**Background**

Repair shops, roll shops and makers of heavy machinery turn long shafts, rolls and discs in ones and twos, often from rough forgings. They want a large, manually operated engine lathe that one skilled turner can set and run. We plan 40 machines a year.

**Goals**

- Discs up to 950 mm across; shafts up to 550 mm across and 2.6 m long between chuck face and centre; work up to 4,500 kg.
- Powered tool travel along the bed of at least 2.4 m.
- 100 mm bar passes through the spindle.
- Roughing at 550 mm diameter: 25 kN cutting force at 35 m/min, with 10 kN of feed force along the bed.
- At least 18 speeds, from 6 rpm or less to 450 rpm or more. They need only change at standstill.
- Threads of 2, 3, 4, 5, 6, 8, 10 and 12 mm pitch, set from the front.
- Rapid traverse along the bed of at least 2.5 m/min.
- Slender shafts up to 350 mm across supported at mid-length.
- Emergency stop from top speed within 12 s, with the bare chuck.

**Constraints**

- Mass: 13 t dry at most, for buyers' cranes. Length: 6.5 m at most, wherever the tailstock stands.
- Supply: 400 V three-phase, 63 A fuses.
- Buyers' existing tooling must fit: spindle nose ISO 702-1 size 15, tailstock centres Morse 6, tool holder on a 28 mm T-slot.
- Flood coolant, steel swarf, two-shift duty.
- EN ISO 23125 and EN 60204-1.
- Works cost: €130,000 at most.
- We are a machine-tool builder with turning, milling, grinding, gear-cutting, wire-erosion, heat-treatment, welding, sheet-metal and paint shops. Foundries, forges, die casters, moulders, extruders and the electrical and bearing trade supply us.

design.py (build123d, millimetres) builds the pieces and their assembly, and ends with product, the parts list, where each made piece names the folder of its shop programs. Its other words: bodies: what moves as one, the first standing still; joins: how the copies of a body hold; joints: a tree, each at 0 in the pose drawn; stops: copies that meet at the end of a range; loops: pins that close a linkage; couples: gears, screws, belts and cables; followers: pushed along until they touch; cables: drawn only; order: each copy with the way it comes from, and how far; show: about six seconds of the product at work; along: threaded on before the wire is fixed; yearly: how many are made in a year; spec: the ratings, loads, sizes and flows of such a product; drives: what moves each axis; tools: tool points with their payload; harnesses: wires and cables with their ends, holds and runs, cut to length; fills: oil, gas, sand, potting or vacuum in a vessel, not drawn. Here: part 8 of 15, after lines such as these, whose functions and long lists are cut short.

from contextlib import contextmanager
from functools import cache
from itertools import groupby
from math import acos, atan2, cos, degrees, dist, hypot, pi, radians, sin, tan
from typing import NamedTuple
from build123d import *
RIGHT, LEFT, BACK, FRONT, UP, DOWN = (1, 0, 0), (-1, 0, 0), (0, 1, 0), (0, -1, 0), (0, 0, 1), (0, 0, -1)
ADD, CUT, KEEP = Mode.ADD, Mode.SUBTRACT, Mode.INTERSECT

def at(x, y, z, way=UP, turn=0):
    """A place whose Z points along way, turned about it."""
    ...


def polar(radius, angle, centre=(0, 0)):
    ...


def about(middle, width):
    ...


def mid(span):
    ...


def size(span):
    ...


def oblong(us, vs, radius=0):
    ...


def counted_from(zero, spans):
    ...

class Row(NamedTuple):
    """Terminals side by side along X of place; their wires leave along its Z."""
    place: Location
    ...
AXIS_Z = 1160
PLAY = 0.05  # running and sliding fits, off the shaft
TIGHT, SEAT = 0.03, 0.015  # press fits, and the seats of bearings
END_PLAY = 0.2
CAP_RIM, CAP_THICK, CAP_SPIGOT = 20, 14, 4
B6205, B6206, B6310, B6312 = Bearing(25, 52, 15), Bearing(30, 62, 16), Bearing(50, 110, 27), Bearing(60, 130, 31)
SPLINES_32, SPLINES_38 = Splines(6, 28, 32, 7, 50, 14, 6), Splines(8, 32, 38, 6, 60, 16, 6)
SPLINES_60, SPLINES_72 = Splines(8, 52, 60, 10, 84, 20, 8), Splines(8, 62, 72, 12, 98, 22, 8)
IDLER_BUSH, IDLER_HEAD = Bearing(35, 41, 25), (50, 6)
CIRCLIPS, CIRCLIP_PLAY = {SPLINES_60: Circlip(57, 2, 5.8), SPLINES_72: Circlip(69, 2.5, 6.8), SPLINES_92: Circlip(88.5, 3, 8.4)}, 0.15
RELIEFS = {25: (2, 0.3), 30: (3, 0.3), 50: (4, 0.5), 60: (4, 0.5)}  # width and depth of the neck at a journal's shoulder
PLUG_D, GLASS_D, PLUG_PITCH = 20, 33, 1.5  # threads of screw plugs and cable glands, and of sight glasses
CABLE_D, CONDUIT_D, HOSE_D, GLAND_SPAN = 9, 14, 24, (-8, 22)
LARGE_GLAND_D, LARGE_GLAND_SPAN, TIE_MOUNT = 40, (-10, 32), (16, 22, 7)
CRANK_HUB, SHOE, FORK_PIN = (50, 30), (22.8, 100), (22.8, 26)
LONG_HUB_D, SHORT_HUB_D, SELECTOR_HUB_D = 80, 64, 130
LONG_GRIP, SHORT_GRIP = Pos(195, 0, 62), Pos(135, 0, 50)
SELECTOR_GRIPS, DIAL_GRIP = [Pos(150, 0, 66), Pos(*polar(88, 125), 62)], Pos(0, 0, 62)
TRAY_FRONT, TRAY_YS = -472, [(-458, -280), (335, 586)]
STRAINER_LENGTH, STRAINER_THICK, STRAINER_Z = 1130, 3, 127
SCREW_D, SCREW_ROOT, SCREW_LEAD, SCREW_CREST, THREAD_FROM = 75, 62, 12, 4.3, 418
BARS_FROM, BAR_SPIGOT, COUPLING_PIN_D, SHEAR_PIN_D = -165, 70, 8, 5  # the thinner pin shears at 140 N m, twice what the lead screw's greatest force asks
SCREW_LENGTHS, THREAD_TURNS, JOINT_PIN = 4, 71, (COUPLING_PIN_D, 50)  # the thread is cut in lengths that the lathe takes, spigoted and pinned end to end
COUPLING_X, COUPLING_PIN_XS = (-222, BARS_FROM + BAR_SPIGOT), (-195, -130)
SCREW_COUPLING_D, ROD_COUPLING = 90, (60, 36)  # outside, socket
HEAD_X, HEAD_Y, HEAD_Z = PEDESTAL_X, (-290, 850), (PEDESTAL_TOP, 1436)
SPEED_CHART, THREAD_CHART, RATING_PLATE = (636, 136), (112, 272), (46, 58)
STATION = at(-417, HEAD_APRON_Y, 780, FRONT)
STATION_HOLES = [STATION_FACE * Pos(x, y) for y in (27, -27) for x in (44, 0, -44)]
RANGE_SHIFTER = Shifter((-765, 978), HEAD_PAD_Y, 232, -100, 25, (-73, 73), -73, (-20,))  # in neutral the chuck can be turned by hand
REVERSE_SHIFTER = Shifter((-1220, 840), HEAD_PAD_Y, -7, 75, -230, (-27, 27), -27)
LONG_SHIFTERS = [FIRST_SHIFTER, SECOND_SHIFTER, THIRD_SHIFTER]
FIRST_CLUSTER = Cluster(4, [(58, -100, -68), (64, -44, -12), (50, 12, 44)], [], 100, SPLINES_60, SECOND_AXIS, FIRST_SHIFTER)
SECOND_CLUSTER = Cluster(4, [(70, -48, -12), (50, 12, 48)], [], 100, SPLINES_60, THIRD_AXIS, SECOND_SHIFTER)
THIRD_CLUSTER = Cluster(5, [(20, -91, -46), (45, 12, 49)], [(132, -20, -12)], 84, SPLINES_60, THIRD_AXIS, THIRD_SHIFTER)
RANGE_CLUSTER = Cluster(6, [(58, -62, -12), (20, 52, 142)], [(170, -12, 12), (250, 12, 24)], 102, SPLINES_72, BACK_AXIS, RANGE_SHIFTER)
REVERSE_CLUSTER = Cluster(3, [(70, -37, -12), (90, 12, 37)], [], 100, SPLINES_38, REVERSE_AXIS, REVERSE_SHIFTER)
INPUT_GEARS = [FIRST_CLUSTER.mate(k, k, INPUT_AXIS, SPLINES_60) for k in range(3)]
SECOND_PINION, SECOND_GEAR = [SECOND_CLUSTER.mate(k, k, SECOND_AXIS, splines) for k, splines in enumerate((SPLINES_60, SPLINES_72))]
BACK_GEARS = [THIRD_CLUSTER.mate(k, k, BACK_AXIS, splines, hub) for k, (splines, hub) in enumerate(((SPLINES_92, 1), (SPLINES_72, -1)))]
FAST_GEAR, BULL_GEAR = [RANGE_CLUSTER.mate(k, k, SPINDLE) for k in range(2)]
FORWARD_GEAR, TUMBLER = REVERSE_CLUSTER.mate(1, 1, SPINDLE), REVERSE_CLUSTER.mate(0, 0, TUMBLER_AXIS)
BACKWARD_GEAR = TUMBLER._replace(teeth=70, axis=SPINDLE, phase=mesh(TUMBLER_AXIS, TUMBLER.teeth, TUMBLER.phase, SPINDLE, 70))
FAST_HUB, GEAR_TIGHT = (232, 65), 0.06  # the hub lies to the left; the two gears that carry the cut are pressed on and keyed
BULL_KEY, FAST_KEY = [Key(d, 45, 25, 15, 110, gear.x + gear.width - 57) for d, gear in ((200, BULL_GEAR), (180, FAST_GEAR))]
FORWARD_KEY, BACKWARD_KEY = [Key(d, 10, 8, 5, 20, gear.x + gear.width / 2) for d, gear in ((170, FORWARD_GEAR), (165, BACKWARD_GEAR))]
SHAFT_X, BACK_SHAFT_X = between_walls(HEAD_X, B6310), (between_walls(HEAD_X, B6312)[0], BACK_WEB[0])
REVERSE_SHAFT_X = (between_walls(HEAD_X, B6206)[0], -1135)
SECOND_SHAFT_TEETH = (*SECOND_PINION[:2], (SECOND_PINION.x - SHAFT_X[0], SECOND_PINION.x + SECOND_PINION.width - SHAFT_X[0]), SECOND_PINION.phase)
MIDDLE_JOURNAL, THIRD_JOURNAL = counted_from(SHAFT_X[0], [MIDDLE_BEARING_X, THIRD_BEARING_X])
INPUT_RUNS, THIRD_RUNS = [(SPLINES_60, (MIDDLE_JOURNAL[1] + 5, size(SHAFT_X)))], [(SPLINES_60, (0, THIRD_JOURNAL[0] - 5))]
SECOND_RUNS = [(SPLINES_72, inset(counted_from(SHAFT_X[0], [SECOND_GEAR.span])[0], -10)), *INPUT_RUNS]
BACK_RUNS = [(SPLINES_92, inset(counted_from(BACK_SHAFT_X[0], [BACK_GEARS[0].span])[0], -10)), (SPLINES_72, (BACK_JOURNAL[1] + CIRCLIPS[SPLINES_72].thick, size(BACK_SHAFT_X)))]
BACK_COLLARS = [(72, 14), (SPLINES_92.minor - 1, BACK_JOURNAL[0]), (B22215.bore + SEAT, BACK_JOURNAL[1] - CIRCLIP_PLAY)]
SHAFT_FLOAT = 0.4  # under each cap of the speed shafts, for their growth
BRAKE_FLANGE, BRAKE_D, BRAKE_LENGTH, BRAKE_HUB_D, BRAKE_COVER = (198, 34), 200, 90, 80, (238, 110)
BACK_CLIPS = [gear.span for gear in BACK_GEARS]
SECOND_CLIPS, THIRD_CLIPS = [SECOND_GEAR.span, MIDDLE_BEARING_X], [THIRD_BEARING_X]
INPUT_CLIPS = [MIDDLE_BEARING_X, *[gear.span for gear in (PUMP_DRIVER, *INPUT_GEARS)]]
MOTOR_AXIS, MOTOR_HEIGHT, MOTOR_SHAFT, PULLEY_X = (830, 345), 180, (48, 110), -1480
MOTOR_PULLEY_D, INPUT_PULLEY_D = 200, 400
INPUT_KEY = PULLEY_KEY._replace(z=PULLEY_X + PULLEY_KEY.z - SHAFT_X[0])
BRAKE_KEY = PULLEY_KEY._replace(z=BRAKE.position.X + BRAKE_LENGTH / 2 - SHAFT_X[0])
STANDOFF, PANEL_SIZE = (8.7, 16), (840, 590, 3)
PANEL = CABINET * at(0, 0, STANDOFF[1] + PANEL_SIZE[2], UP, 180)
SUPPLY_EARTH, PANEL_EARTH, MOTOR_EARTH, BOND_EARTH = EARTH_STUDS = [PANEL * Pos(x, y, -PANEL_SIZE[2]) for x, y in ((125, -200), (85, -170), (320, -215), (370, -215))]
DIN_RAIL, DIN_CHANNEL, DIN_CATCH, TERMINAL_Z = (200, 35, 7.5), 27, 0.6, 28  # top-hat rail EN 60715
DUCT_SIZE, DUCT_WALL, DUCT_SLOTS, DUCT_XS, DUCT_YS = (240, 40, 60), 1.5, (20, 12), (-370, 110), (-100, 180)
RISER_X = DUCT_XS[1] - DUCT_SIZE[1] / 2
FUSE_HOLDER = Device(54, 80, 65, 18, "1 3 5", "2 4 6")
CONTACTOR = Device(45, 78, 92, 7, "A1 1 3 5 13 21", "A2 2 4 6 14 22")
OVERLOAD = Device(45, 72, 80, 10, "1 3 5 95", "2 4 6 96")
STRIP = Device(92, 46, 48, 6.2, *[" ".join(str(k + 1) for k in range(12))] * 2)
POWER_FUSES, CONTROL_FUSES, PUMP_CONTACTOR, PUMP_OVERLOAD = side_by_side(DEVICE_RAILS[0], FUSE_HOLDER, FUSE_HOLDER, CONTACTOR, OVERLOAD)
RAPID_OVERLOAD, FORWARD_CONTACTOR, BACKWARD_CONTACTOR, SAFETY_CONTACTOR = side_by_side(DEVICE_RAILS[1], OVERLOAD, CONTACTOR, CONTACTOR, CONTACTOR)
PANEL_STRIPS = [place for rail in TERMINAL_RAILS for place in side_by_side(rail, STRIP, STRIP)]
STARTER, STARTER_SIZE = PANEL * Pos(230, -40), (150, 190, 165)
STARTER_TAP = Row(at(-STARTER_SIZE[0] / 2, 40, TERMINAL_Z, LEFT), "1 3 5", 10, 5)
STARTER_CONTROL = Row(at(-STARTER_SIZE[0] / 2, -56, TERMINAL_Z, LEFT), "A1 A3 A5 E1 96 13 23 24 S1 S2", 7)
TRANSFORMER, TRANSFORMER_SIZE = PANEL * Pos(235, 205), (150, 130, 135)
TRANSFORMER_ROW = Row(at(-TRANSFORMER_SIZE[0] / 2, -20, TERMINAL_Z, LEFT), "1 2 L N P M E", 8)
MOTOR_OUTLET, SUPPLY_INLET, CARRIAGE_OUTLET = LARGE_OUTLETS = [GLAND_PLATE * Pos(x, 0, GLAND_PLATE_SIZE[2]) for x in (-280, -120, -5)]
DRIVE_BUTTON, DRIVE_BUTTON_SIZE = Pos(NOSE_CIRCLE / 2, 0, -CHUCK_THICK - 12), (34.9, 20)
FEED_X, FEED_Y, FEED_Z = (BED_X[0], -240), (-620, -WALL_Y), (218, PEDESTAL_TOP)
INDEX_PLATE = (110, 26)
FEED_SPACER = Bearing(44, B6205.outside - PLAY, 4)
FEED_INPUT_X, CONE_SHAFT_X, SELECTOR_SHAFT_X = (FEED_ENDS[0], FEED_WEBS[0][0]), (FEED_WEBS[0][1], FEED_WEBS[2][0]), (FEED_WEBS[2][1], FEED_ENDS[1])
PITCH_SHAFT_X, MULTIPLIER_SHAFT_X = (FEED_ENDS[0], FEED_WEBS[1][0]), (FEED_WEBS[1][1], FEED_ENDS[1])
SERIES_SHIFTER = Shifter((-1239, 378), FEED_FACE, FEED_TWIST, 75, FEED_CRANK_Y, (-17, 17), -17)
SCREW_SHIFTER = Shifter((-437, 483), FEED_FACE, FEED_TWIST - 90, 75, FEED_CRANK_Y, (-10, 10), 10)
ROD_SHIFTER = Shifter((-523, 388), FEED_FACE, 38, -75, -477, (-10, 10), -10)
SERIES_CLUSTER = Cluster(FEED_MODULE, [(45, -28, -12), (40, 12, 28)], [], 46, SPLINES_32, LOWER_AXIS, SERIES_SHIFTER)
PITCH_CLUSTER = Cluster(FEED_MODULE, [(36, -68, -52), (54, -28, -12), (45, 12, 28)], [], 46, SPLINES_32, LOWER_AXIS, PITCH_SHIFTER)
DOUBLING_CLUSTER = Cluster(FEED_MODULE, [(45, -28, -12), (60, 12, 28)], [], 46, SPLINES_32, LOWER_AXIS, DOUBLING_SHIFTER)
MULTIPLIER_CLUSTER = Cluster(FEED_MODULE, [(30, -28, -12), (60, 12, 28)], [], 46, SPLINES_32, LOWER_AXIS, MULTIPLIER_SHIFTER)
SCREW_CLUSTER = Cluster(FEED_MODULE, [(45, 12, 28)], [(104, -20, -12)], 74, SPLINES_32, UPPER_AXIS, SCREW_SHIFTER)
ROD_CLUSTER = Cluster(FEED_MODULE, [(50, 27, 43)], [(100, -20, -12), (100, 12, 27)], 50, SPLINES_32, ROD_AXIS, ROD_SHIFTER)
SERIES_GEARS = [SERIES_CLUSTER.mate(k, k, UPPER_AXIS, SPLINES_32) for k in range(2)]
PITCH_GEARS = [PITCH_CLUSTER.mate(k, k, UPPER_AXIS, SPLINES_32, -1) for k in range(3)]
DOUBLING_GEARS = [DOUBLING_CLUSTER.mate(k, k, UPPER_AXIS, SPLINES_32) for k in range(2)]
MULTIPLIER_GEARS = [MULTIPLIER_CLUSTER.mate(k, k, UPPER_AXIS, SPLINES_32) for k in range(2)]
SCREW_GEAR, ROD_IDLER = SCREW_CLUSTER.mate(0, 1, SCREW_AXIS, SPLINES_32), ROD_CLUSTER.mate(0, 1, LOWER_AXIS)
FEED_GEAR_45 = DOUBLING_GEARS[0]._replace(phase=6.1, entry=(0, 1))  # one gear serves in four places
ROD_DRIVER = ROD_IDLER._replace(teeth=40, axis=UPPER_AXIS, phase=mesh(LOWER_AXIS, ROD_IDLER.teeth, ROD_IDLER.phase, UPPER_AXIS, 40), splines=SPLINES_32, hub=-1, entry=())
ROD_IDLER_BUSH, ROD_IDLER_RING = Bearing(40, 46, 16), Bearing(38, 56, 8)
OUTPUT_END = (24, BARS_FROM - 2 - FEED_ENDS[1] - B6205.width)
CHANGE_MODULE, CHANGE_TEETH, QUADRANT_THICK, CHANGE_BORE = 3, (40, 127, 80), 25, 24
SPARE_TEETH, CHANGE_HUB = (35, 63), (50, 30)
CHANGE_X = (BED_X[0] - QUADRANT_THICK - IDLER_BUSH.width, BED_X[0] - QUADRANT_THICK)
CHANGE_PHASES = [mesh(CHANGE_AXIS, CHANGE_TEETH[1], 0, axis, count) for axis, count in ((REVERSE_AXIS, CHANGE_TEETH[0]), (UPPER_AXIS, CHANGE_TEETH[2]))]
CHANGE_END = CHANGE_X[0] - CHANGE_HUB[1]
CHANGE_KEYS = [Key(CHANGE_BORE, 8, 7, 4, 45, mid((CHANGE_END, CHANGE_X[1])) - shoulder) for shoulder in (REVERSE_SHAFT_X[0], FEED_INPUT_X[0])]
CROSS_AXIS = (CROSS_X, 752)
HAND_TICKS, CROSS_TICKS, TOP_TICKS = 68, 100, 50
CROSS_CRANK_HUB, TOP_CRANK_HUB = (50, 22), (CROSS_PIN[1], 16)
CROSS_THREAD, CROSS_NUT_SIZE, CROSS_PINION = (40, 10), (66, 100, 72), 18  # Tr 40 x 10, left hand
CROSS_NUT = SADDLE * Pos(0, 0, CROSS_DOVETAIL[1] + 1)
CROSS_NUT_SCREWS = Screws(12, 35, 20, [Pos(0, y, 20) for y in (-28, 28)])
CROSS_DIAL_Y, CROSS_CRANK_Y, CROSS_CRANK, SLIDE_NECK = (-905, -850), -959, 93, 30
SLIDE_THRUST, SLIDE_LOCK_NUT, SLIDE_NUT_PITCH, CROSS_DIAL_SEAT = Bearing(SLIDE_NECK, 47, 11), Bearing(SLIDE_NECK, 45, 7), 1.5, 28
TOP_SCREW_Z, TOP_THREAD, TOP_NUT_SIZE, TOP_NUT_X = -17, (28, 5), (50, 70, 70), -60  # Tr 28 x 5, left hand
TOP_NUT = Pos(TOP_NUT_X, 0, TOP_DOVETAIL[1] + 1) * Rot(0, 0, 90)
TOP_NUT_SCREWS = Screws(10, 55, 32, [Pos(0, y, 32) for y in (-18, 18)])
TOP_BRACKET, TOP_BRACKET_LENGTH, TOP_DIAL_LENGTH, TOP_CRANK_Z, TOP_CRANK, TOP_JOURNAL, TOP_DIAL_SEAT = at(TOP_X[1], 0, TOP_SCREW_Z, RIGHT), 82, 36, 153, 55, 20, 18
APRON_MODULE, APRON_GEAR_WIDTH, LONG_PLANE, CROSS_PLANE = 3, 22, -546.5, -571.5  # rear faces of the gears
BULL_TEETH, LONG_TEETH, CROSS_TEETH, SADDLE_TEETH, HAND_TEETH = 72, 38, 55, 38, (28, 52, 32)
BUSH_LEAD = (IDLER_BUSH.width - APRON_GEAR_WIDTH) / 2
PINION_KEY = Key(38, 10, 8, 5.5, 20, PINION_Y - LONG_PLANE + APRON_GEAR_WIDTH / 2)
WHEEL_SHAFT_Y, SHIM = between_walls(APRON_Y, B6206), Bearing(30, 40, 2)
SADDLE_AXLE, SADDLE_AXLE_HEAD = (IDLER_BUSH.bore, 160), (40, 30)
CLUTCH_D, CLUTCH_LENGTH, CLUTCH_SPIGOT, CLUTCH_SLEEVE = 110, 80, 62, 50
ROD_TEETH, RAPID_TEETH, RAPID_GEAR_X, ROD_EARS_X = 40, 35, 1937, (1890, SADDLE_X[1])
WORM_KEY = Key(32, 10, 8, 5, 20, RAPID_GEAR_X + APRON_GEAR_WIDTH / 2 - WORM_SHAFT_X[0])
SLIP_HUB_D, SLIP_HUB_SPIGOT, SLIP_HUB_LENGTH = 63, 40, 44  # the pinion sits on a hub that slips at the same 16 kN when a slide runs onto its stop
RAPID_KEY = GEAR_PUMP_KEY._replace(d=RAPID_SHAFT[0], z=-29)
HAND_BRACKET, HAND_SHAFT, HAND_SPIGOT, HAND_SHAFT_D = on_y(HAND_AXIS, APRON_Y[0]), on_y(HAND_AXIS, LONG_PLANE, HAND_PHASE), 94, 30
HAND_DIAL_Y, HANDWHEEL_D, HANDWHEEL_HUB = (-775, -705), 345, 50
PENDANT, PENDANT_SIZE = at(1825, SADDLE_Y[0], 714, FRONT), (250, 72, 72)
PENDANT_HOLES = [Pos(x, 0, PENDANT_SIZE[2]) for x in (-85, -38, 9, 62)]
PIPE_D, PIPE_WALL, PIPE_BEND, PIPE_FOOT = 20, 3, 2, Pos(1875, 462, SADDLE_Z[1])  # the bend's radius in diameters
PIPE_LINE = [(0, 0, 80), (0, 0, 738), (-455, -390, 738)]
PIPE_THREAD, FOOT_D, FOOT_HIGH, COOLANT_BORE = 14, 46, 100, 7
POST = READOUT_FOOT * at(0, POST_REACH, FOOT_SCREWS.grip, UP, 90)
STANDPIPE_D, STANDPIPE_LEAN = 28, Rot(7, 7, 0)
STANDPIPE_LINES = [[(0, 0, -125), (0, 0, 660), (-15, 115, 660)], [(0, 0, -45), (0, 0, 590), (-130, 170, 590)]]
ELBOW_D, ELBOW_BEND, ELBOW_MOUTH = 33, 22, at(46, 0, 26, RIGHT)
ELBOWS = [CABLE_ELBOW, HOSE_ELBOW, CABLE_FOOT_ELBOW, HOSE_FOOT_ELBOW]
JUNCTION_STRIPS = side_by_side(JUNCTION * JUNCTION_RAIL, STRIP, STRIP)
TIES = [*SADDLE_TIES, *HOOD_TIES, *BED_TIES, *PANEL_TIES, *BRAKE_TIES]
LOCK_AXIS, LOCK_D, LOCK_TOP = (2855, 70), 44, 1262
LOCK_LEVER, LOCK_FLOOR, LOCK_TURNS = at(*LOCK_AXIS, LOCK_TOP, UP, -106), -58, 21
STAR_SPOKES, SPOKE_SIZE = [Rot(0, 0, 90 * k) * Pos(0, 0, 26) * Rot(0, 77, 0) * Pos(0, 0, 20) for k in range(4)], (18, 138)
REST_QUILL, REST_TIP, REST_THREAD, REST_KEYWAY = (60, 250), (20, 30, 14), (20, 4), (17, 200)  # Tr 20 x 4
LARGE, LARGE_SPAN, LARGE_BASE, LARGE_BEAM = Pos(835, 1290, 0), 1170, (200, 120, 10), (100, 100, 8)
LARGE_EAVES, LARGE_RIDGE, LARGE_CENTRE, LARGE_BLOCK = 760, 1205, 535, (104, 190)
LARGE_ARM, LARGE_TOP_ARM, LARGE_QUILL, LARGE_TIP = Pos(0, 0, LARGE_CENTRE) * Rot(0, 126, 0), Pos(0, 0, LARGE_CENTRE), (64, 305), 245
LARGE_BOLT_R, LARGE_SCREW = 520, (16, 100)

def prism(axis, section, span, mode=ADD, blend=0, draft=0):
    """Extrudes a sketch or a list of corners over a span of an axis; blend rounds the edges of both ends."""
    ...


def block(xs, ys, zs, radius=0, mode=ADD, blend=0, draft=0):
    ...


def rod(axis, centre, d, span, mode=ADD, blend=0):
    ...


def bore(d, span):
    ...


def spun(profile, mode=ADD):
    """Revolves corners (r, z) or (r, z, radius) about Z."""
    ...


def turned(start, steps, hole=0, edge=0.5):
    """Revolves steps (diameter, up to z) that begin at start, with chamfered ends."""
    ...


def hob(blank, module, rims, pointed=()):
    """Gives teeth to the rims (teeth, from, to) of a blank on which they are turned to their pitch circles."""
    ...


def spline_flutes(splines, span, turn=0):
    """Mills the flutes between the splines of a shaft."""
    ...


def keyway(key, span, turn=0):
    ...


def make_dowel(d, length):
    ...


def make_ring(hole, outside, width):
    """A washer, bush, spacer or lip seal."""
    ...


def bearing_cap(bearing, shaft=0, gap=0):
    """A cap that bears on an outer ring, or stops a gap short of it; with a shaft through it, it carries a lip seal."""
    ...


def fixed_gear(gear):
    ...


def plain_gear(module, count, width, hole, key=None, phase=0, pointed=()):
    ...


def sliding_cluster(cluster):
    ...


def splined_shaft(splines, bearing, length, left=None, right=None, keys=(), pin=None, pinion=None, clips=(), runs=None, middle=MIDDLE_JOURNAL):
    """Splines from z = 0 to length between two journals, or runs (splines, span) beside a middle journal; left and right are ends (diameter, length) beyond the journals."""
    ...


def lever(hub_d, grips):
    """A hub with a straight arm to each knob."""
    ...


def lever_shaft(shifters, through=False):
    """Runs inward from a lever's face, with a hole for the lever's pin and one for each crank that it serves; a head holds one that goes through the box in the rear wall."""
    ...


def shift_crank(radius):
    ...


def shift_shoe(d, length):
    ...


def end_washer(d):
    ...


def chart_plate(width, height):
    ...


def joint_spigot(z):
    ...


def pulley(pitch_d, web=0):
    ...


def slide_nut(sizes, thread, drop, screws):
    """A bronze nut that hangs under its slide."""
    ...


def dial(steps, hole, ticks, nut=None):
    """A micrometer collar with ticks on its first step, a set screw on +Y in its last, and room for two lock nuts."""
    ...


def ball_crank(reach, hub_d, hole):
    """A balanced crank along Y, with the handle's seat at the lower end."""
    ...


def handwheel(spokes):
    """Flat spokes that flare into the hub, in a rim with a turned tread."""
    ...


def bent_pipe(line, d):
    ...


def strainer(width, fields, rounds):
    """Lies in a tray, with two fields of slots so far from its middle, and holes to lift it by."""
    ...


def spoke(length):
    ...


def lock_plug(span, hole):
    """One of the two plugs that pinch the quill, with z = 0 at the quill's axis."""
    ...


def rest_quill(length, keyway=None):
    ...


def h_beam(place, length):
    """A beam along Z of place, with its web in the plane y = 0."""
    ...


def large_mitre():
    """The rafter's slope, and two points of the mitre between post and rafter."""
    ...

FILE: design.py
def make_large_steady_rafter():
    slope, (outer, inner) = large_mitre()
    x, z = polar(LARGE_BEAM[0] / 2, slope + 90, (LARGE_SPAN / 2, LARGE_EAVES))
    with BuildPart() as part:
        h_beam(Pos(x, 0, z) * Rot(0, 90 - slope, 0), LARGE_SPAN)
        prism("y", [outer, inner, (LARGE_BLOCK[0] / 2, inner[1]), (LARGE_BLOCK[0] / 2, LARGE_RIDGE + 100), (outer[0], LARGE_RIDGE + 100)], about(0, 200), KEEP)
    return part.part


def make_large_steady_base():
    width, height, wall = LARGE_BASE
    with BuildPart() as part:
        prism("x", oblong(about(0, width), (0, height), 2 * wall), about(0, LARGE_SPAN + 30))
        prism("x", oblong(about(0, width - 2 * wall), (wall, height - wall), wall), about(0, LARGE_SPAN + 30), CUT)
        bore(70, (0, height))
    return part.part


def make_large_steady_head():
    width, height = LARGE_BLOCK
    with BuildPart() as part:
        block(about(0, width), about(0, width), (-height, 0))
        bore(LARGE_QUILL[0] + 2 * PLAY, (-height, -25))
        bore(LARGE_SCREW[0], (-25, 0))
        rod("y", (0, LARGE_CENTRE + LARGE_BOLT_R - LARGE_RIDGE), 12, (0, width), CUT)
    return part.part


def make_large_steady_shoe():
    width = LARGE_BLOCK[0]
    post = LARGE_SPAN / 2 - LARGE_BEAM[0]
    with BuildPart() as part:
        prism("y", [(215, LARGE_BASE[1]), (post, LARGE_BASE[1]), (post, 255), (415, 305), (340, 200), (215, 165)], about(0, width))
        with Locations(LARGE_ARM):
            bore(LARGE_QUILL[0] + 2 * PLAY, (LARGE_TIP, LARGE_TIP + REST_TIP[0] + LARGE_QUILL[1]))
            rod("y", (0, LARGE_BOLT_R), 12, (0, width), CUT)
    return part.part


def make_large_steady_quill():
    with BuildPart() as part:
        turned(0, [LARGE_QUILL], edge=2)
        bore(REST_TIP[1], (0, REST_TIP[2] + 1))
    return part.part


# ---------------------------------------------------------------- Members of the families


def make_front_strainer():
    return strainer(size(TRAY_YS[0]), 345, [(90, [0]), (10, about(0, STRAINER_LENGTH - 70))])


def make_rear_strainer():
    return strainer(size(TRAY_YS[1]), 410, [(14, about(0, 520))])


@cache
def make_short_crank():
    return shift_crank(75)


@cache
def make_shift_shoe():
    return shift_shoe(*SHOE)


def make_range_crank():
    return shift_crank(100)


def make_fork_pin():
    return shift_shoe(*FORK_PIN)


def make_first_speed_crank():
    return shift_crank(220)


def make_short_lever_shaft():
    return lever_shaft([REVERSE_SHIFTER, SERIES_SHIFTER, SCREW_SHIFTER])


def make_range_lever_shaft():
    return lever_shaft([RANGE_SHIFTER])


def make_speed_lever_shaft():
    return lever_shaft(LONG_SHIFTERS, through=True)


def make_reverse_cluster():
    return sliding_cluster(REVERSE_CLUSTER)


def make_reverse_shaft():
    return splined_shaft(SPLINES_38, B6206, size(REVERSE_SHAFT_X), (CHANGE_BORE - PLAY, HEAD_X[0] + CAP_SPIGOT - CHANGE_END - 1), keys=CHANGE_KEYS[:1])


def make_reverse_shaft_cap():
    return bearing_cap(B6206, CHANGE_BORE + 8)


def make_tumbler_gear():
    return plain_gear(*TUMBLER[:3], IDLER_BUSH.outside, pointed=TUMBLER.pointed)


def make_range_cluster():
    return sliding_cluster(RANGE_CLUSTER)


def make_back_gear_80():
    return fixed_gear(BACK_GEARS[0])


def make_back_gear_55():
    return fixed_gear(BACK_GEARS[1])


def make_back_shaft():
    """Steps down from left to right, so that it goes in through the large gear, the middle bearing, the small gear and the cluster in turn."""
    length, (width, depth) = size(BACK_SHAFT_X), RELIEFS[B6312.bore]
    with BuildPart() as part:
        turned(-B6312.width, [(B6312.bore + SEAT, 0), *BACK_COLLARS, (SPLINES_72.major - PLAY, length), (B6312.bore + SEAT, length + B6312.width)], edge=1)
        for zs in ((-width, 0), (length, length + width)):
            spun(oblong((B6312.bore / 2 - depth, B6312.bore), zs), CUT)
        for (splines, span), (low, high) in zip(BACK_RUNS, counted_from(BACK_SHAFT_X[0], BACK_CLIPS)):
            clip = CIRCLIPS[splines]
            rod("z", (0, 0), splines.major - PLAY, span)
            for zs in ((low - clip.thick - CIRCLIP_PLAY, low), (high, high + clip.thick + CIRCLIP_PLAY)):
                spun(oblong((clip.groove / 2, splines.major), zs), CUT)
            spline_flutes(splines, span)
    return part.part


def make_first_cluster():
    return sliding_cluster(FIRST_CLUSTER)


def make_second_gear_40():
    return fixed_gear(SECOND_GEAR)


def make_second_shaft():
    return splined_shaft(SPLINES_60, B6310, size(SHAFT_X), pinion=SECOND_SHAFT_TEETH, clips=counted_from(SHAFT_X[0], SECOND_CLIPS), runs=SECOND_RUNS)


def make_input_gear_30():
    return fixed_gear(INPUT_GEARS[0])


def make_input_gear_24():
    return fixed_gear(INPUT_GEARS[1])


def make_input_gear_38():
    return fixed_gear(INPUT_GEARS[2])


def make_input_shaft():
    return splined_shaft(SPLINES_60, B6310, size(SHAFT_X), (MOTOR_SHAFT[0] + TIGHT, HEAD_X[0] + CAP_SPIGOT - PULLEY_X), (MOTOR_SHAFT[0] + TIGHT, CAP_SPIGOT + BRAKE_FLANGE[1] + BRAKE_LENGTH), [INPUT_KEY, BRAKE_KEY],
                         clips=counted_from(SHAFT_X[0], INPUT_CLIPS), runs=INPUT_RUNS)


def make_second_cluster():
    return sliding_cluster(SECOND_CLUSTER)


def make_third_cluster():
    return sliding_cluster(THIRD_CLUSTER)


def make_third_shaft():
    return splined_shaft(SPLINES_60, B6310, size(SHAFT_X), clips=counted_from(SHAFT_X[0], THIRD_CLIPS), runs=THIRD_RUNS, middle=THIRD_JOURNAL)


def make_shaft_cap():
    return bearing_cap(B6310, gap=SHAFT_FLOAT)


def make_back_shaft_cap():
    return bearing_cap(B6312, gap=SHAFT_FLOAT)


def make_input_shaft_cap():
    return bearing_cap(B6310, MOTOR_SHAFT[0], SHAFT_FLOAT)


def make_fast_gear():
    gear, span = FAST_GEAR, (-FAST_HUB[1], FAST_GEAR.width)
    with BuildPart() as part:
        rod("z", (0, 0), gear.module * gear.teeth, (0, gear.width))
        rod("z", (0, 0), FAST_HUB[0], (span[0], 0))
        bore(FAST_KEY.d, span)
        keyway(FAST_KEY, span, -gear.phase)
        hob(part, gear.module, [(gear.teeth, 0, gear.width)], gear.pointed)
    return part.part


def make_forward_feed_gear():
    return plain_gear(*FORWARD_GEAR[:3], FORWARD_KEY.d, FORWARD_KEY, FORWARD_GEAR.phase, FORWARD_GEAR.pointed)


def make_backward_feed_gear():
    return plain_gear(*BACKWARD_GEAR[:3], BACKWARD_KEY.d, BACKWARD_KEY, BACKWARD_GEAR.phase)


@cache
def make_long_crank():
    return shift_crank(156)


def make_range_selector():
    return lever(SELECTOR_HUB_D, SELECTOR_GRIPS)


@cache
def make_long_lever():
    return lever(LONG_HUB_D, [LONG_GRIP])


def make_speed_chart():
    return chart_plate(*SPEED_CHART)


def make_thread_chart():
    return chart_plate(*THREAD_CHART)


def make_rating_plate():
    return chart_plate(*RATING_PLATE)


def make_motor_pulley():
    return pulley(MOTOR_PULLEY_D)


@cache
def make_large_end_washer():
    return end_washer(70)


def make_input_pulley():
    return pulley(INPUT_PULLEY_D, 24)


def make_drive_button():
    return make_dowel(*DRIVE_BUTTON_SIZE)


@cache
def make_output_shaft():
    return splined_shaft(SPLINES_32, B6205, size(SELECTOR_SHAFT_X), right=(OUTPUT_END[0] - PLAY, OUTPUT_END[1]), pin=COUPLING_PIN_XS[0] - SELECTOR_SHAFT_X[0])


def make_rod_cluster():
    return sliding_cluster(ROD_CLUSTER)


def make_pitch_gear_54():
    return fixed_gear(PITCH_GEARS[0])


def make_pitch_gear_36():
    return fixed_gear(PITCH_GEARS[1])


@cache
def make_feed_gear_45():
    return fixed_gear(FEED_GEAR_45)


@cache
def make_feed_gear_30():
    return fixed_gear(DOUBLING_GEARS[1])


def make_cone_shaft():
    return splined_shaft(SPLINES_32, B6205, size(CONE_SHAFT_X))


@cache
def make_bearing_spacer():
    return make_ring(*FEED_SPACER)


def make_series_gear_50():
    return fixed_gear(SERIES_GEARS[1])


def make_feed_input_shaft():
    return splined_shaft(SPLINES_32, B6205, size(FEED_INPUT_X), (CHANGE_BORE - PLAY, FEED_X[0] + CAP_SPIGOT - CHANGE_END - 1), keys=CHANGE_KEYS[1:])


def make_multiplier_gear_60():
    return fixed_gear(MULTIPLIER_GEARS[0])


def make_rod_driver_40():
    return fixed_gear(ROD_DRIVER)


def make_screw_cluster():
    return sliding_cluster(SCREW_CLUSTER)


def make_selector_shaft():
    return splined_shaft(SPLINES_32, B6205, size(SELECTOR_SHAFT_X))


def make_series_cluster():
    return sliding_cluster(SERIES_CLUSTER)


def make_pitch_cluster():
    return sliding_cluster(PITCH_CLUSTER)


def make_pitch_shaft():
    return splined_shaft(SPLINES_32, B6205, size(PITCH_SHAFT_X))


def make_doubling_cluster():
    return sliding_cluster(DOUBLING_CLUSTER)


def make_multiplier_cluster():
    return sliding_cluster(MULTIPLIER_CLUSTER)


def make_rod_idler():
    return plain_gear(*ROD_IDLER[:3], ROD_IDLER_BUSH.outside, pointed=ROD_IDLER.pointed)


def make_rod_idler_ring():
    return make_ring(*ROD_IDLER_RING)


def make_multiplier_shaft():
    return splined_shaft(SPLINES_32, B6205, size(MULTIPLIER_SHAFT_X))


def make_feed_box_cap():
    return bearing_cap(B6205)


def make_feed_input_cap():
    return bearing_cap(B6205, CHANGE_BORE + 8)


def make_output_shaft_cap():
    return bearing_cap(B6205, OUTPUT_END[0])


def make_index_plate():
    return chart_plate(*INDEX_PLATE)


@cache
def make_short_lever():
    return lever(SHORT_HUB_D, [SHORT_GRIP])


def make_rod_lever_shaft():
    return lever_shaft([ROD_SHIFTER])


def make_change_gear_spacer():
    return make_ring(CHANGE_BORE, CHANGE_BORE + 8, QUADRANT_THICK + CAP_SPIGOT)


def change_gear(count, phase=0):
    """Keyed, with its hub away from the quadrant."""
    span = (-CHANGE_HUB[1], size(CHANGE_X))
    with BuildPart() as part:
        rod("z", (0, 0), CHANGE_MODULE * count, (0, span[1]))
        rod("z", (0, 0), CHANGE_HUB[0], (span[0], 0))
        bore(CHANGE_BORE, span)
        keyway(CHANGE_KEYS[0], span, -phase)
        hob(part, CHANGE_MODULE, [(count, 0, span[1])])
    return part.part


def make_change_gear_35():
    return change_gear(SPARE_TEETH[0])


def make_change_gear_63():
    return change_gear(SPARE_TEETH[-1])


def make_change_gear_40():
    return change_gear(CHANGE_TEETH[0], CHANGE_PHASES[0])


@cache
def make_end_washer():
    return end_washer(44)


def make_change_gear_80():
    return change_gear(CHANGE_TEETH[2], CHANGE_PHASES[1])


def make_change_gear_127():
    return plain_gear(CHANGE_MODULE, CHANGE_TEETH[1], size(CHANGE_X), IDLER_BUSH.outside)


def make_saddle_gear():
    return plain_gear(APRON_MODULE, SADDLE_TEETH, APRON_GEAR_WIDTH, IDLER_BUSH.outside)


def make_saddle_gear_axle():
    """Its head is pressed into the saddle's front."""
    (d, length), (head, head_length) = SADDLE_AXLE, SADDLE_AXLE_HEAD
    with BuildPart() as part:
        turned(0, [(d - PLAY, length - head_length - 3), (d - 1, length - head_length), (head + TIGHT, length)], edge=2)
    return part.part


def make_worm_shaft_gear():
    return plain_gear(APRON_MODULE, ROD_TEETH, APRON_GEAR_WIDTH, WORM_KEY.d, WORM_KEY)


@cache
def make_apron_cap():
    return bearing_cap(B6206)


def make_slip_hub():
    with BuildPart() as part:
        turned(0, [(SLIP_HUB_SPIGOT, APRON_GEAR_WIDTH), (SLIP_HUB_D, SLIP_HUB_LENGTH)], RAPID_KEY.d - TIGHT)
        keyway(RAPID_KEY, (0, SLIP_HUB_LENGTH))
    return part.part


def make_rapid_pinion():
    return plain_gear(APRON_MODULE, RAPID_TEETH, APRON_GEAR_WIDTH, SLIP_HUB_SPIGOT - 2 * TIGHT)


def make_long_feed_gear():
    return plain_gear(APRON_MODULE, LONG_TEETH, APRON_GEAR_WIDTH, CLUTCH_SPIGOT - 2 * TIGHT)


def make_cross_feed_gear():
    return plain_gear(APRON_MODULE, CROSS_TEETH, APRON_GEAR_WIDTH, CLUTCH_SPIGOT - 2 * TIGHT)


def make_rod_clutch_gear():
    return plain_gear(APRON_MODULE, ROD_TEETH, APRON_GEAR_WIDTH, CLUTCH_SPIGOT - 2 * TIGHT)


def make_clutch_spacer():
    return make_ring(SPLINES_38.major, 48, CROSS_PLANE + BUSH_LEAD - CLUTCH_LENGTH - WHEEL_SHAFT_Y[0] - SHIM.width)


def make_apron_bull_gear():
    return plain_gear(APRON_MODULE, BULL_TEETH, APRON_GEAR_WIDTH, PINION_KEY.d, PINION_KEY)


def make_cross_idler():
    return plain_gear(APRON_MODULE, CROSS_TEETH, APRON_GEAR_WIDTH, IDLER_BUSH.outside)


def make_pinion_spacer():
    return make_ring(IDLER_BUSH.bore, 40, CROSS_PLANE + BUSH_LEAD - IDLER_BUSH.width - END_PLAY - WHEEL_SHAFT_Y[0])


def make_inner_hand_idler():
    return plain_gear(APRON_MODULE, HAND_TEETH[2], APRON_GEAR_WIDTH, IDLER_BUSH.outside)


def make_outer_hand_idler():
    return plain_gear(APRON_MODULE, HAND_TEETH[1], APRON_GEAR_WIDTH, IDLER_BUSH.outside)

def make_carriage_dial():
    return dial([(170, 38), (146, size(HAND_DIAL_Y))], HAND_SHAFT_D, HAND_TICKS)


def make_carriage_handwheel():
    return handwheel(5)


def make_screw_coupling():
    """It takes the feed box's shaft and the pin that shears under overload, and runs on as the lead screw's plain length."""
    with BuildPart() as part, Locations((0, 0, -COUPLING_X[0])):
        turned(COUPLING_X[0], [(SCREW_COUPLING_D, COUPLING_X[1]), (SCREW_D, THREAD_FROM)], edge=1)
        bore(OUTPUT_END[0], (COUPLING_X[0], BARS_FROM + 2))
        rod("y", (0, COUPLING_PIN_XS[0]), SHEAR_PIN_D, about(0, SCREW_COUPLING_D), CUT)
        joint_spigot(THREAD_FROM)
    return part.part


def make_rod_coupling():
    """Sprung balls inside it carry the torque, and a ring nut at the feed box's end sets them; the thinner of its cross pins shears under overload."""
    outside, socket = ROD_COUPLING
    with BuildPart() as part:
        with Locations((0, 0, -COUPLING_X[0])):
            turned(COUPLING_X[0], [(outside, COUPLING_X[1])], OUTPUT_END[0], 1)
            bore(socket, (BARS_FROM - 1, COUPLING_X[1]))
            for x, d in zip(COUPLING_PIN_XS, (SHEAR_PIN_D, COUPLING_PIN_D)):
                rod("y", (0, x), d, about(0, outside), CUT)
        spun(oblong((outside / 2 - 2, outside / 2), (12, 14)), CUT)
        with PolarLocations(outside / 2, 4, 45):
            block(about(0, 6), about(0, 7), (0, 12), mode=CUT)
    return part.part


def make_cross_nut():
    return slide_nut(CROSS_NUT_SIZE, CROSS_THREAD, CROSS_NUT.position.Z - CROSS_AXIS[1], CROSS_NUT_SCREWS)


def make_cross_dial():
    return dial([(135, 30), (125, size(CROSS_DIAL_Y))], CROSS_DIAL_SEAT, CROSS_TICKS, SLIDE_LOCK_NUT)


def make_cross_crank():
    return ball_crank(CROSS_CRANK, *CROSS_CRANK_HUB)


def make_top_nut():
    return slide_nut(TOP_NUT_SIZE, TOP_THREAD, TOP_NUT.position.Z - TOP_SCREW_Z, TOP_NUT_SCREWS)


def make_top_dial():
    return dial([(70, 18), (62, TOP_DIAL_LENGTH)], TOP_DIAL_SEAT, TOP_TICKS, SLIDE_LOCK_NUT)


def make_top_crank():
    return ball_crank(TOP_CRANK, *TOP_CRANK_HUB)


def make_coolant_pipe():
    return bent_pipe(PIPE_LINE, PIPE_D)


def make_hose_standpipe():
    return bent_pipe(STANDPIPE_LINES[1], STANDPIPE_D)


def make_cable_standpipe():
    return bent_pipe(STANDPIPE_LINES[0], STANDPIPE_D)


@cache
def make_rest_quill():
    return rest_quill(REST_QUILL[1], REST_KEYWAY)


def make_steady_handle():
    return spoke(75)


def make_lower_lock_plug():
    return lock_plug((LOCK_FLOOR, -3), 16)


def make_upper_lock_plug():
    return lock_plug((3, LOCK_TOP - AXIS_Z), 17)


def make_star_spoke():
    return spoke(SPOKE_SIZE[1])


def make_short_rest_quill():
    return rest_quill(140)


# ---------------------------------------------------------------- Assembly

IRON, WAY_IRON, DUCTILE, ALUMINIUM = "cast iron", "cast iron GJL-300", "ductile iron", "aluminium A356"
MILD, SHEET_STEEL, C45, ALLOY, GEAR_STEEL, BRONZE = "mild steel S235", "steel DC01", "steel C45", "alloy steel 42CrMo4", "case-hardening steel 20MnCr5", "bronze CuSn12"
COPPER, ALUMINIUM_BAR, GALVANISED = "copper", "aluminium 6061-T6", "galvanised steel DX51D"
PAINT, OLD_PAINT, STEEL, BLACK = "#6c9f9f paint", "#5f8070 paint", "steel", "blackened steel"


def placed(piece, places):
    return [place * piece for place in places]


def copies(name, count, first=1):
    return [f"{name}-{first + k}" for k in range(count)]


def made(folder, material, finish, **more):
    return {"folder": folder, "material": material, "finish": finish, **more}


def bought(name, grams=None, finish=STEEL, material="steel", **more):
    return {"bought": name, **({"grams": grams, "finish": finish, "material": material} if grams else {}), **more}


def thread(male, d, pitch, span, place=Pos()):
    return {"male": male, "d": d, "pitch": pitch, "from": spot(place * Pos(0, 0, span[0])), "to": spot(place * Pos(0, 0, span[1]))}


def threads_for(screws, pitch):
    return [thread(False, screws.d, pitch, (-screws.grip, -screws.length - screws.d / 2), place) for place in screws.places]


def gland_thread(place, d=PLUG_D, length=PIPE_THREAD):
    return thread(False, d, PLUG_PITCH, (0, -length), place)


def spot(place):
    return [round(v, 3) for v in place.position]


def way_of(place, sign=1):
    return [round(sign * v, 6) + 0 for v in Plane(place).z_dir]


def put(names, way=None, travel=None, **more):
    return {"put": names, **({"from": list(way), "travel": travel} if way else {}), **more}


def fit(name, places, travel, first=1):
    """Steps that bring each copy in along its own axis."""
    steps = {}
    for copy, place in zip(copies(name, len(places), first), places):
        steps.setdefault(tuple(way_of(place, travel / abs(travel))), []).append(copy)
    return [put(names, way, abs(travel)) for way, names in steps.items()]


def hang(name, count, first=1, beside=5):
    """Steps that lower circlips beside their hubs, left and right in turn; they are spread as the shaft goes through."""
    return [put(copies(name, count, first)[k::2], path=[[side * beside, 0, 0], [0, 0, 600]]) for k, side in enumerate((-1, 1))]


def joint(name, kind, on, place, span=None, **more):
    """A joint along Z of place that moves the body of the same name."""
    return {"name": name, "type": kind, "on": on, "moves": name, "at": spot(place), "axis": way_of(place), **({"range": [span[0], span[-1]]} if span else {}), **more}


def couple(follows, drive, ratio, follower, driver, **more):
    return {"follows": follows, "drive": drive, "ratio": ratio, "between": [follower, driver], **more}


def ends(name, span, moving, *fixed):
    """The stops at both ends of a joint's range."""
    return [{"joint": name, "at": span[end], "between": [moving, fixed[end]]} for end in (0, -1)]


ON_RAILS = [[*copies("Fuse holder", 2), "Contactor-4", "Overload relay-2"], ["Overload relay-1", *copies("Contactor", 3)], *[copies("Terminal strip", 2, k) for k in (1, 3, 5)]]
SCREW_PIECES = ["Screw coupling-1", *copies("Lead screw", SCREW_LENGTHS), "Lead screw journal-1"]
PLUNGERS = {"left limit": "Stop block-1", "right limit": "Stop block-2", "half nut switch": "Half nut cam-1"}  # and what presses each

# ---------------------------------------------------------------- Wiring and hoses
# Supplies: 400 V 3~ from the shop's 63 A gG fuses to the main switch; behind 6 A fuses, the small motors and the transformer, which gives 230 V 0.5 A and 24 V 10 A in two circuits of 6 A, both earthed at its terminals.
# Hood switch and both emergency stops lie in series (SAFE) with the coil of the safety contactor, whose contact (RUN) feeds every drive's coil, the brake and the clutches.
# SAFE also feeds the coils of the starter's line contactors (E1), so that either of the two ways cuts the main motor's 400 V. Nothing ahead of the emergency stops feeds a load.
# Main motor, 42 A: reversing soft starter, worked from both button stations; its current transformer feeds the ammeter. It limits the current to 150 A: 25 s to 500 rpm with the bare chuck.
# At a stop it brakes the motor by direct current, and its contact 23-24 keeps the spring brake lifted, 2.5 A, until the motor stands.
# The inch button beside the ammeter lies behind all stops (HOLD); while it is held (A5), the motor creeps at 100 rpm.
# Coolant pump, 0.4 A, and rapid motor, 2 A: contactors and overload relays. Lamp, 24 V 1.7 A; readout, 230 V, with a cable from each scale.
# Both travel switches lie in series (RUN, MID, CLEAR) ahead of the stop buttons and the joystick: either one stops spindle, feed and rapid traverse, and the handwheel brings the carriage back.
# The joystick, dead while the half nuts are closed, gives rapid traverse the way it is pushed, by the rapid motor and that axis's clutch, 1 A.
# While it stands upright, the selector on its box closes the rod clutch with the lengthwise or the cross clutch; the headstock's reverse lever sets the way of the feed.


def phases(name):
    return " ".join(f"{name}{k}" for k in (1, 2, 3))


MAINS, SWITCHED, SPINDLE_POWER, FUSED, PUMP_IN, PUMP_POWER, RAPID_IN, RAPID_POWER = map(phases, ("L", "1L", "1T", "2L", "3L", "3T", "4L", "4T"))
BUTTON_NETS, STATION_NETS, HOOD_NETS = "CHAIN SAFE STOP HOLD FORWARD REVERSE RUN", "GUARD CHAIN RUN STOP HOLD FORWARD REVERSE PUMP_HOLD PUMP_ON", "HOLD INCH +24V GUARD S1 S2 AUX 0V"
CARRIAGE_NETS = f"AUX 0V 230V N PE {RAPID_POWER} RAPID_F RAPID_R"
SIGNAL_WIRE, TAP_WIRE, MAIN_EARTH = (0.75, 0.2), (6, 3.5), {"PE": (16, 0)}  # mm2, amps
WIRES = {net: wire for nets, *wire in ((f"{MAINS} {SWITCHED}", 16, 45), (SPINDLE_POWER, 16, 42), (FUSED, 1.5, 3.5), (f"{PUMP_IN} {PUMP_POWER} L N 230V", 1.5, 0.4), ("P 0V", 1.5, 5), ("PE", 1.5, 0),
                                       (f"{RAPID_IN} {RAPID_POWER}", 1.5, 2), ("+24V RUN", 0.75, 5), ("GUARD MID CLEAR FEED AUX BRAKE", 0.75, 2.5), ("LONG CROSS ROD S1 S2", 0.75, 1)) for net in nets.split()}


class End(NamedTuple):
    """Terminals of a copy, and the net on each; a dash leaves one free."""
    on: str
    row: Row
    nets: str
    by: str = "ferrule"
    more: dict = {}

    @property
    def pins(self):
        return {net: pin for pin, net in zip(self.row.places, self.nets.split()) if net != "-"}

    @property
    def place(self):
        """The middle of the terminals in use."""
        xs = [(self.row.place.inverse() * self.row.places[pin]).position.X for pin in self.pins.values()] or [0]
        return self.row.place * Pos(mid((min(xs), max(xs))), 0)

    @property
    def words(self):
        pins = {"pins": {pin: spot(self.row.places[pin]) for pin in self.pins.values()}} if self.row.pitch else {}
        return {**({"on": self.on} if self.on else {}), "by": self.by, "at": spot(self.place), "along" if self.by == "strip" else "out": way_of(self.place),
                "row": way_of(self.place * at(0, 0, 0, RIGHT)), **pins, **self.more}


def end(on, place, nets, by, pitch=0, **more):
    return End(on, Row(place, " ".join(str(k + 1) for k in range(len(nets.split()))), pitch), nets, by, more)


def jacket_end(place, nets, **more):
    return end(None, place, nets, "strip", **more)


def earth(on, stud, turn):
    """A ring under the screw of a standoff."""
    return end(on, stud * Rot(0, 0, turn) * at(0, 0, STANDOFF[1], RIGHT, 90), "PE", "ring M6")


def strip_end(number, side, nets, first=1, **more):
    """On the upper (0) or lower (1) side of a terminal strip."""
    return End(f"Terminal strip-{number}", STRIP.rows[side].on([*PANEL_STRIPS, *JUNCTION_STRIPS][number - 1]), "- " * (first - 1) + nets, more=more)


def button_ends(box, holes, buttons):
    return {name: end(on, box * hole * at(0, 0, -40, DOWN), nets, "screw", 8) for (name, on, nets), hole in zip(buttons, holes)}


def breakout(place):
    return {"at": spot(place), "along": way_of(place)}


def gland(name, place, span=GLAND_SPAN):
    return {"by": name, **breakout(place * Pos(0, 0, mid(span)))}


def elbow(number):
    return gland(f"Hose elbow-{number}", ELBOWS[number - 1] * ELBOW_MOUTH, (-PIPE_THREAD, 0))


def ties(places, d):
    return {f"tie {k + 1}": {"tie": f"Tie mount-{TIES.index(place) + 1}", **breakout(place * at(0, 0, TIE_MOUNT[2] + d / 2, RIGHT))} for k, place in enumerate(places)}


def from_tie_to_tie(places):
    return ["tie 1", *[item for k, (a, b) in enumerate(zip(places, places[1:])) for item in (round(dist(a.position, b.position)) + 1, f"tie {k + 2}")]]


def post_ties(x, y, z):
    return {name: {"tie": "Readout post-1", **breakout(POST * Pos(x, y, z + rise))} for name, rise in (("lower", 0), ("upper", POST_TIE_GAP))}


def points(frame, *corners):
    return [spot(frame * Pos(*corner)) for corner in corners]


def through_elbow(place):
    return points(place, (13, 0, ELBOW_MOUTH.position.Z), (0, 0, 13))


def dressed(*via, **more):
    return {"via": list(via), "dressed": True, **more}


def colour(net):
    return "green-yellow" if net == "PE" else "red" if net in ("L", "N", "230V") else "black" if net[-2:-1] in ("L", "T") and net[-1].isdigit() else "blue"


def harness(name, after, ends, holds, runs, special={}, cable=None):
    """Each net goes from end to end in their order; between the two ends that cable names after its kind and diameter, it is a core."""
    wires, cores, last = [], [], {}
    for key, terminals in ends.items():
        for net, pin in terminals.pins.items():
            mm2, amps = (WIRES | special).get(net, SIGNAL_WIRE)
            if net in last and cable and (last[net][0], key) == cable[2:]:
                cores.append([net, last[net][1], pin, colour(net), amps])
            elif net in last:
                wires.append([net, ".".join(last[net]), f"{key}.{pin}", f"{mm2} mm2 flex {colour(net)}", amps])
            last[net] = key, pin
    cables = [dict(zip(("kind", "d", "from", "to"), cable), **({"cores": cores} if cores else {}))] if cable else []
    return {"name": name, "after": after, "ends": {key: terminals.words for key, terminals in ends.items()}, "holds": holds, "runs": runs, "wires": wires, "cables": cables}


def panel_harness():
    """Each row of terminals is wired through the nearest slot into its duct."""
    devices = {"power fuses": ("Fuse holder-1", FUSE_HOLDER, POWER_FUSES, SWITCHED, FUSED),
               "control fuses": ("Fuse holder-2", FUSE_HOLDER, CONTROL_FUSES, "L P -", "230V +24V -"),
               "lamp fuse": ("Fuse holder-2", FUSE_HOLDER, CONTROL_FUSES, "- - P", "- - AUX"),
               "pump": ("Contactor-4", CONTACTOR, PUMP_CONTACTOR, f"PUMP_ON {FUSED} PUMP_HOLD", f"PUMP_COIL {PUMP_IN} PUMP_ON"),
               "pump overload": ("Overload relay-2", OVERLOAD, PUMP_OVERLOAD, f"{PUMP_IN} PUMP_COIL", f"{PUMP_POWER} 0V"),
               "rapid overload": ("Overload relay-1", OVERLOAD, RAPID_OVERLOAD, f"{RAPID_IN} RAPID_COILS", f"{RAPID_POWER} 0V"),
               "forward": ("Contactor-2", CONTACTOR, FORWARD_CONTACTOR, f"COIL_F {FUSED} - RAPID_R", f"RAPID_COILS {RAPID_IN} - COIL_R"),
               "backward": ("Contactor-3", CONTACTOR, BACKWARD_CONTACTOR, f"COIL_R {FUSED} - RAPID_F", f"RAPID_COILS {' '.join(RAPID_IN.split()[::-1])} - COIL_F"),
               "safety": ("Contactor-1", CONTACTOR, SAFETY_CONTACTOR, "SAFE +24V", "0V RUN")}
    upper, lower = [{f"{name} {word}": End(on, device.rows[side].on(place), nets[side]) for name, (on, device, place, *nets) in devices.items()} for side, word in enumerate(("in", "out"))]
    lower |= {"station": strip_end(1, 0, f"{STATION_NETS} - BRAKE 0V"), "pump and hood": strip_end(2, 0, f"{PUMP_POWER} PE {HOOD_NETS}"),
              "buttons": strip_end(3, 0, BUTTON_NETS, 6), "carriage": strip_end(4, 0, CARRIAGE_NETS), "earth": earth("Standoff-8", PANEL_EARTH, 90)}
    beside = {"transformer": End("Control transformer-1", TRANSFORMER_ROW.on(TRANSFORMER), "2L1 2L2 L N P 0V PE"), "tap": End("Spindle starter-1", STARTER_TAP.on(STARTER), SWITCHED),
              "starter": End("Spindle starter-1", STARTER_CONTROL.on(STARTER), "FORWARD REVERSE INCH SAFE 0V HOLD RUN BRAKE S1 S2")}
    pitch, outside = DUCT_SLOTS[0], DUCT_SIZE[1] / 2 + 6
    corner, holds, runs = round(RISER_X - pitch / 2), {"riser": breakout(PANEL * at(RISER_X, 30, TERMINAL_Z, BACK))}, []
    for rows, y, side in ((upper, DUCT_YS[1], "upper"), (lower, DUCT_YS[0], "lower")):
        starts = {name: (PANEL.inverse() * row.place).position for name, row in rows.items()}
        slots = {name: pitch * round(start.X / pitch) for name, start in starts.items()}
        forks = sorted({*slots.values(), corner})[1:]
        holds |= {f"{side} {x}": breakout(PANEL * at(x + pitch / 2, y, TERMINAL_Z, RIGHT)) for x in forks}
        runs += [dressed(f"{side} {a}", b - a, f"{side} {b}") for a, b in zip(forks, forks[1:])]
        for name, x in slots.items():
            rise, fork = starts[name].Y - y, max(x, forks[0])
            runs.append(dressed(name, round(abs(rise)) + fork - x + 2, *points(PANEL, (x, y + outside * rise / abs(rise), TERMINAL_Z), (x, y, TERMINAL_Z)), f"{side} {fork}"))
    runs += [dressed("transformer", 65, f"upper {corner}", 151, "riser", 131, f"lower {corner}", 60, "starter"),
             dressed("tap", 101, *points(PANEL, (RISER_X + outside, 50, TERMINAL_Z), (RISER_X, 50, TERMINAL_Z)), "riser")]
    return harness("Panel", "Cover screw-30", beside | upper | lower, holds, runs, dict.fromkeys(SWITCHED.split(), TAP_WIRE))


SUPPLY_SPLIT, MOTOR_SPLIT = [place * at(0, 0, -45, DOWN) for place in (SUPPLY_INLET, MOTOR_OUTLET)]
STATION_BUTTONS = button_ends(STATION, STATION_HOLES, [
    ("forward", "Push button-1", "HOLD FORWARD"), ("stop", "Push button-2", "STOP HOLD"), ("reverse", "Push button-3", "HOLD REVERSE"),
    ("pump on", "Push button-4", "PUMP_HOLD PUMP_ON"), ("pump off", "Push button-5", "RUN PUMP_HOLD"), ("emergency", "Emergency stop button-1", "GUARD CHAIN")])
CARRIAGE_BUTTONS = button_ends(PENDANT, PENDANT_HOLES, [
    ("forward", "Push button-6", "HOLD FORWARD"), ("stop", "Push button-7", "CLEAR STOP"), ("reverse", "Push button-8", "HOLD REVERSE"), ("emergency", "Emergency stop button-2", "CHAIN SAFE")])
POST_TIE_GAP = 300
UP_THE_POST = ["lower", POST_TIE_GAP, "upper"]
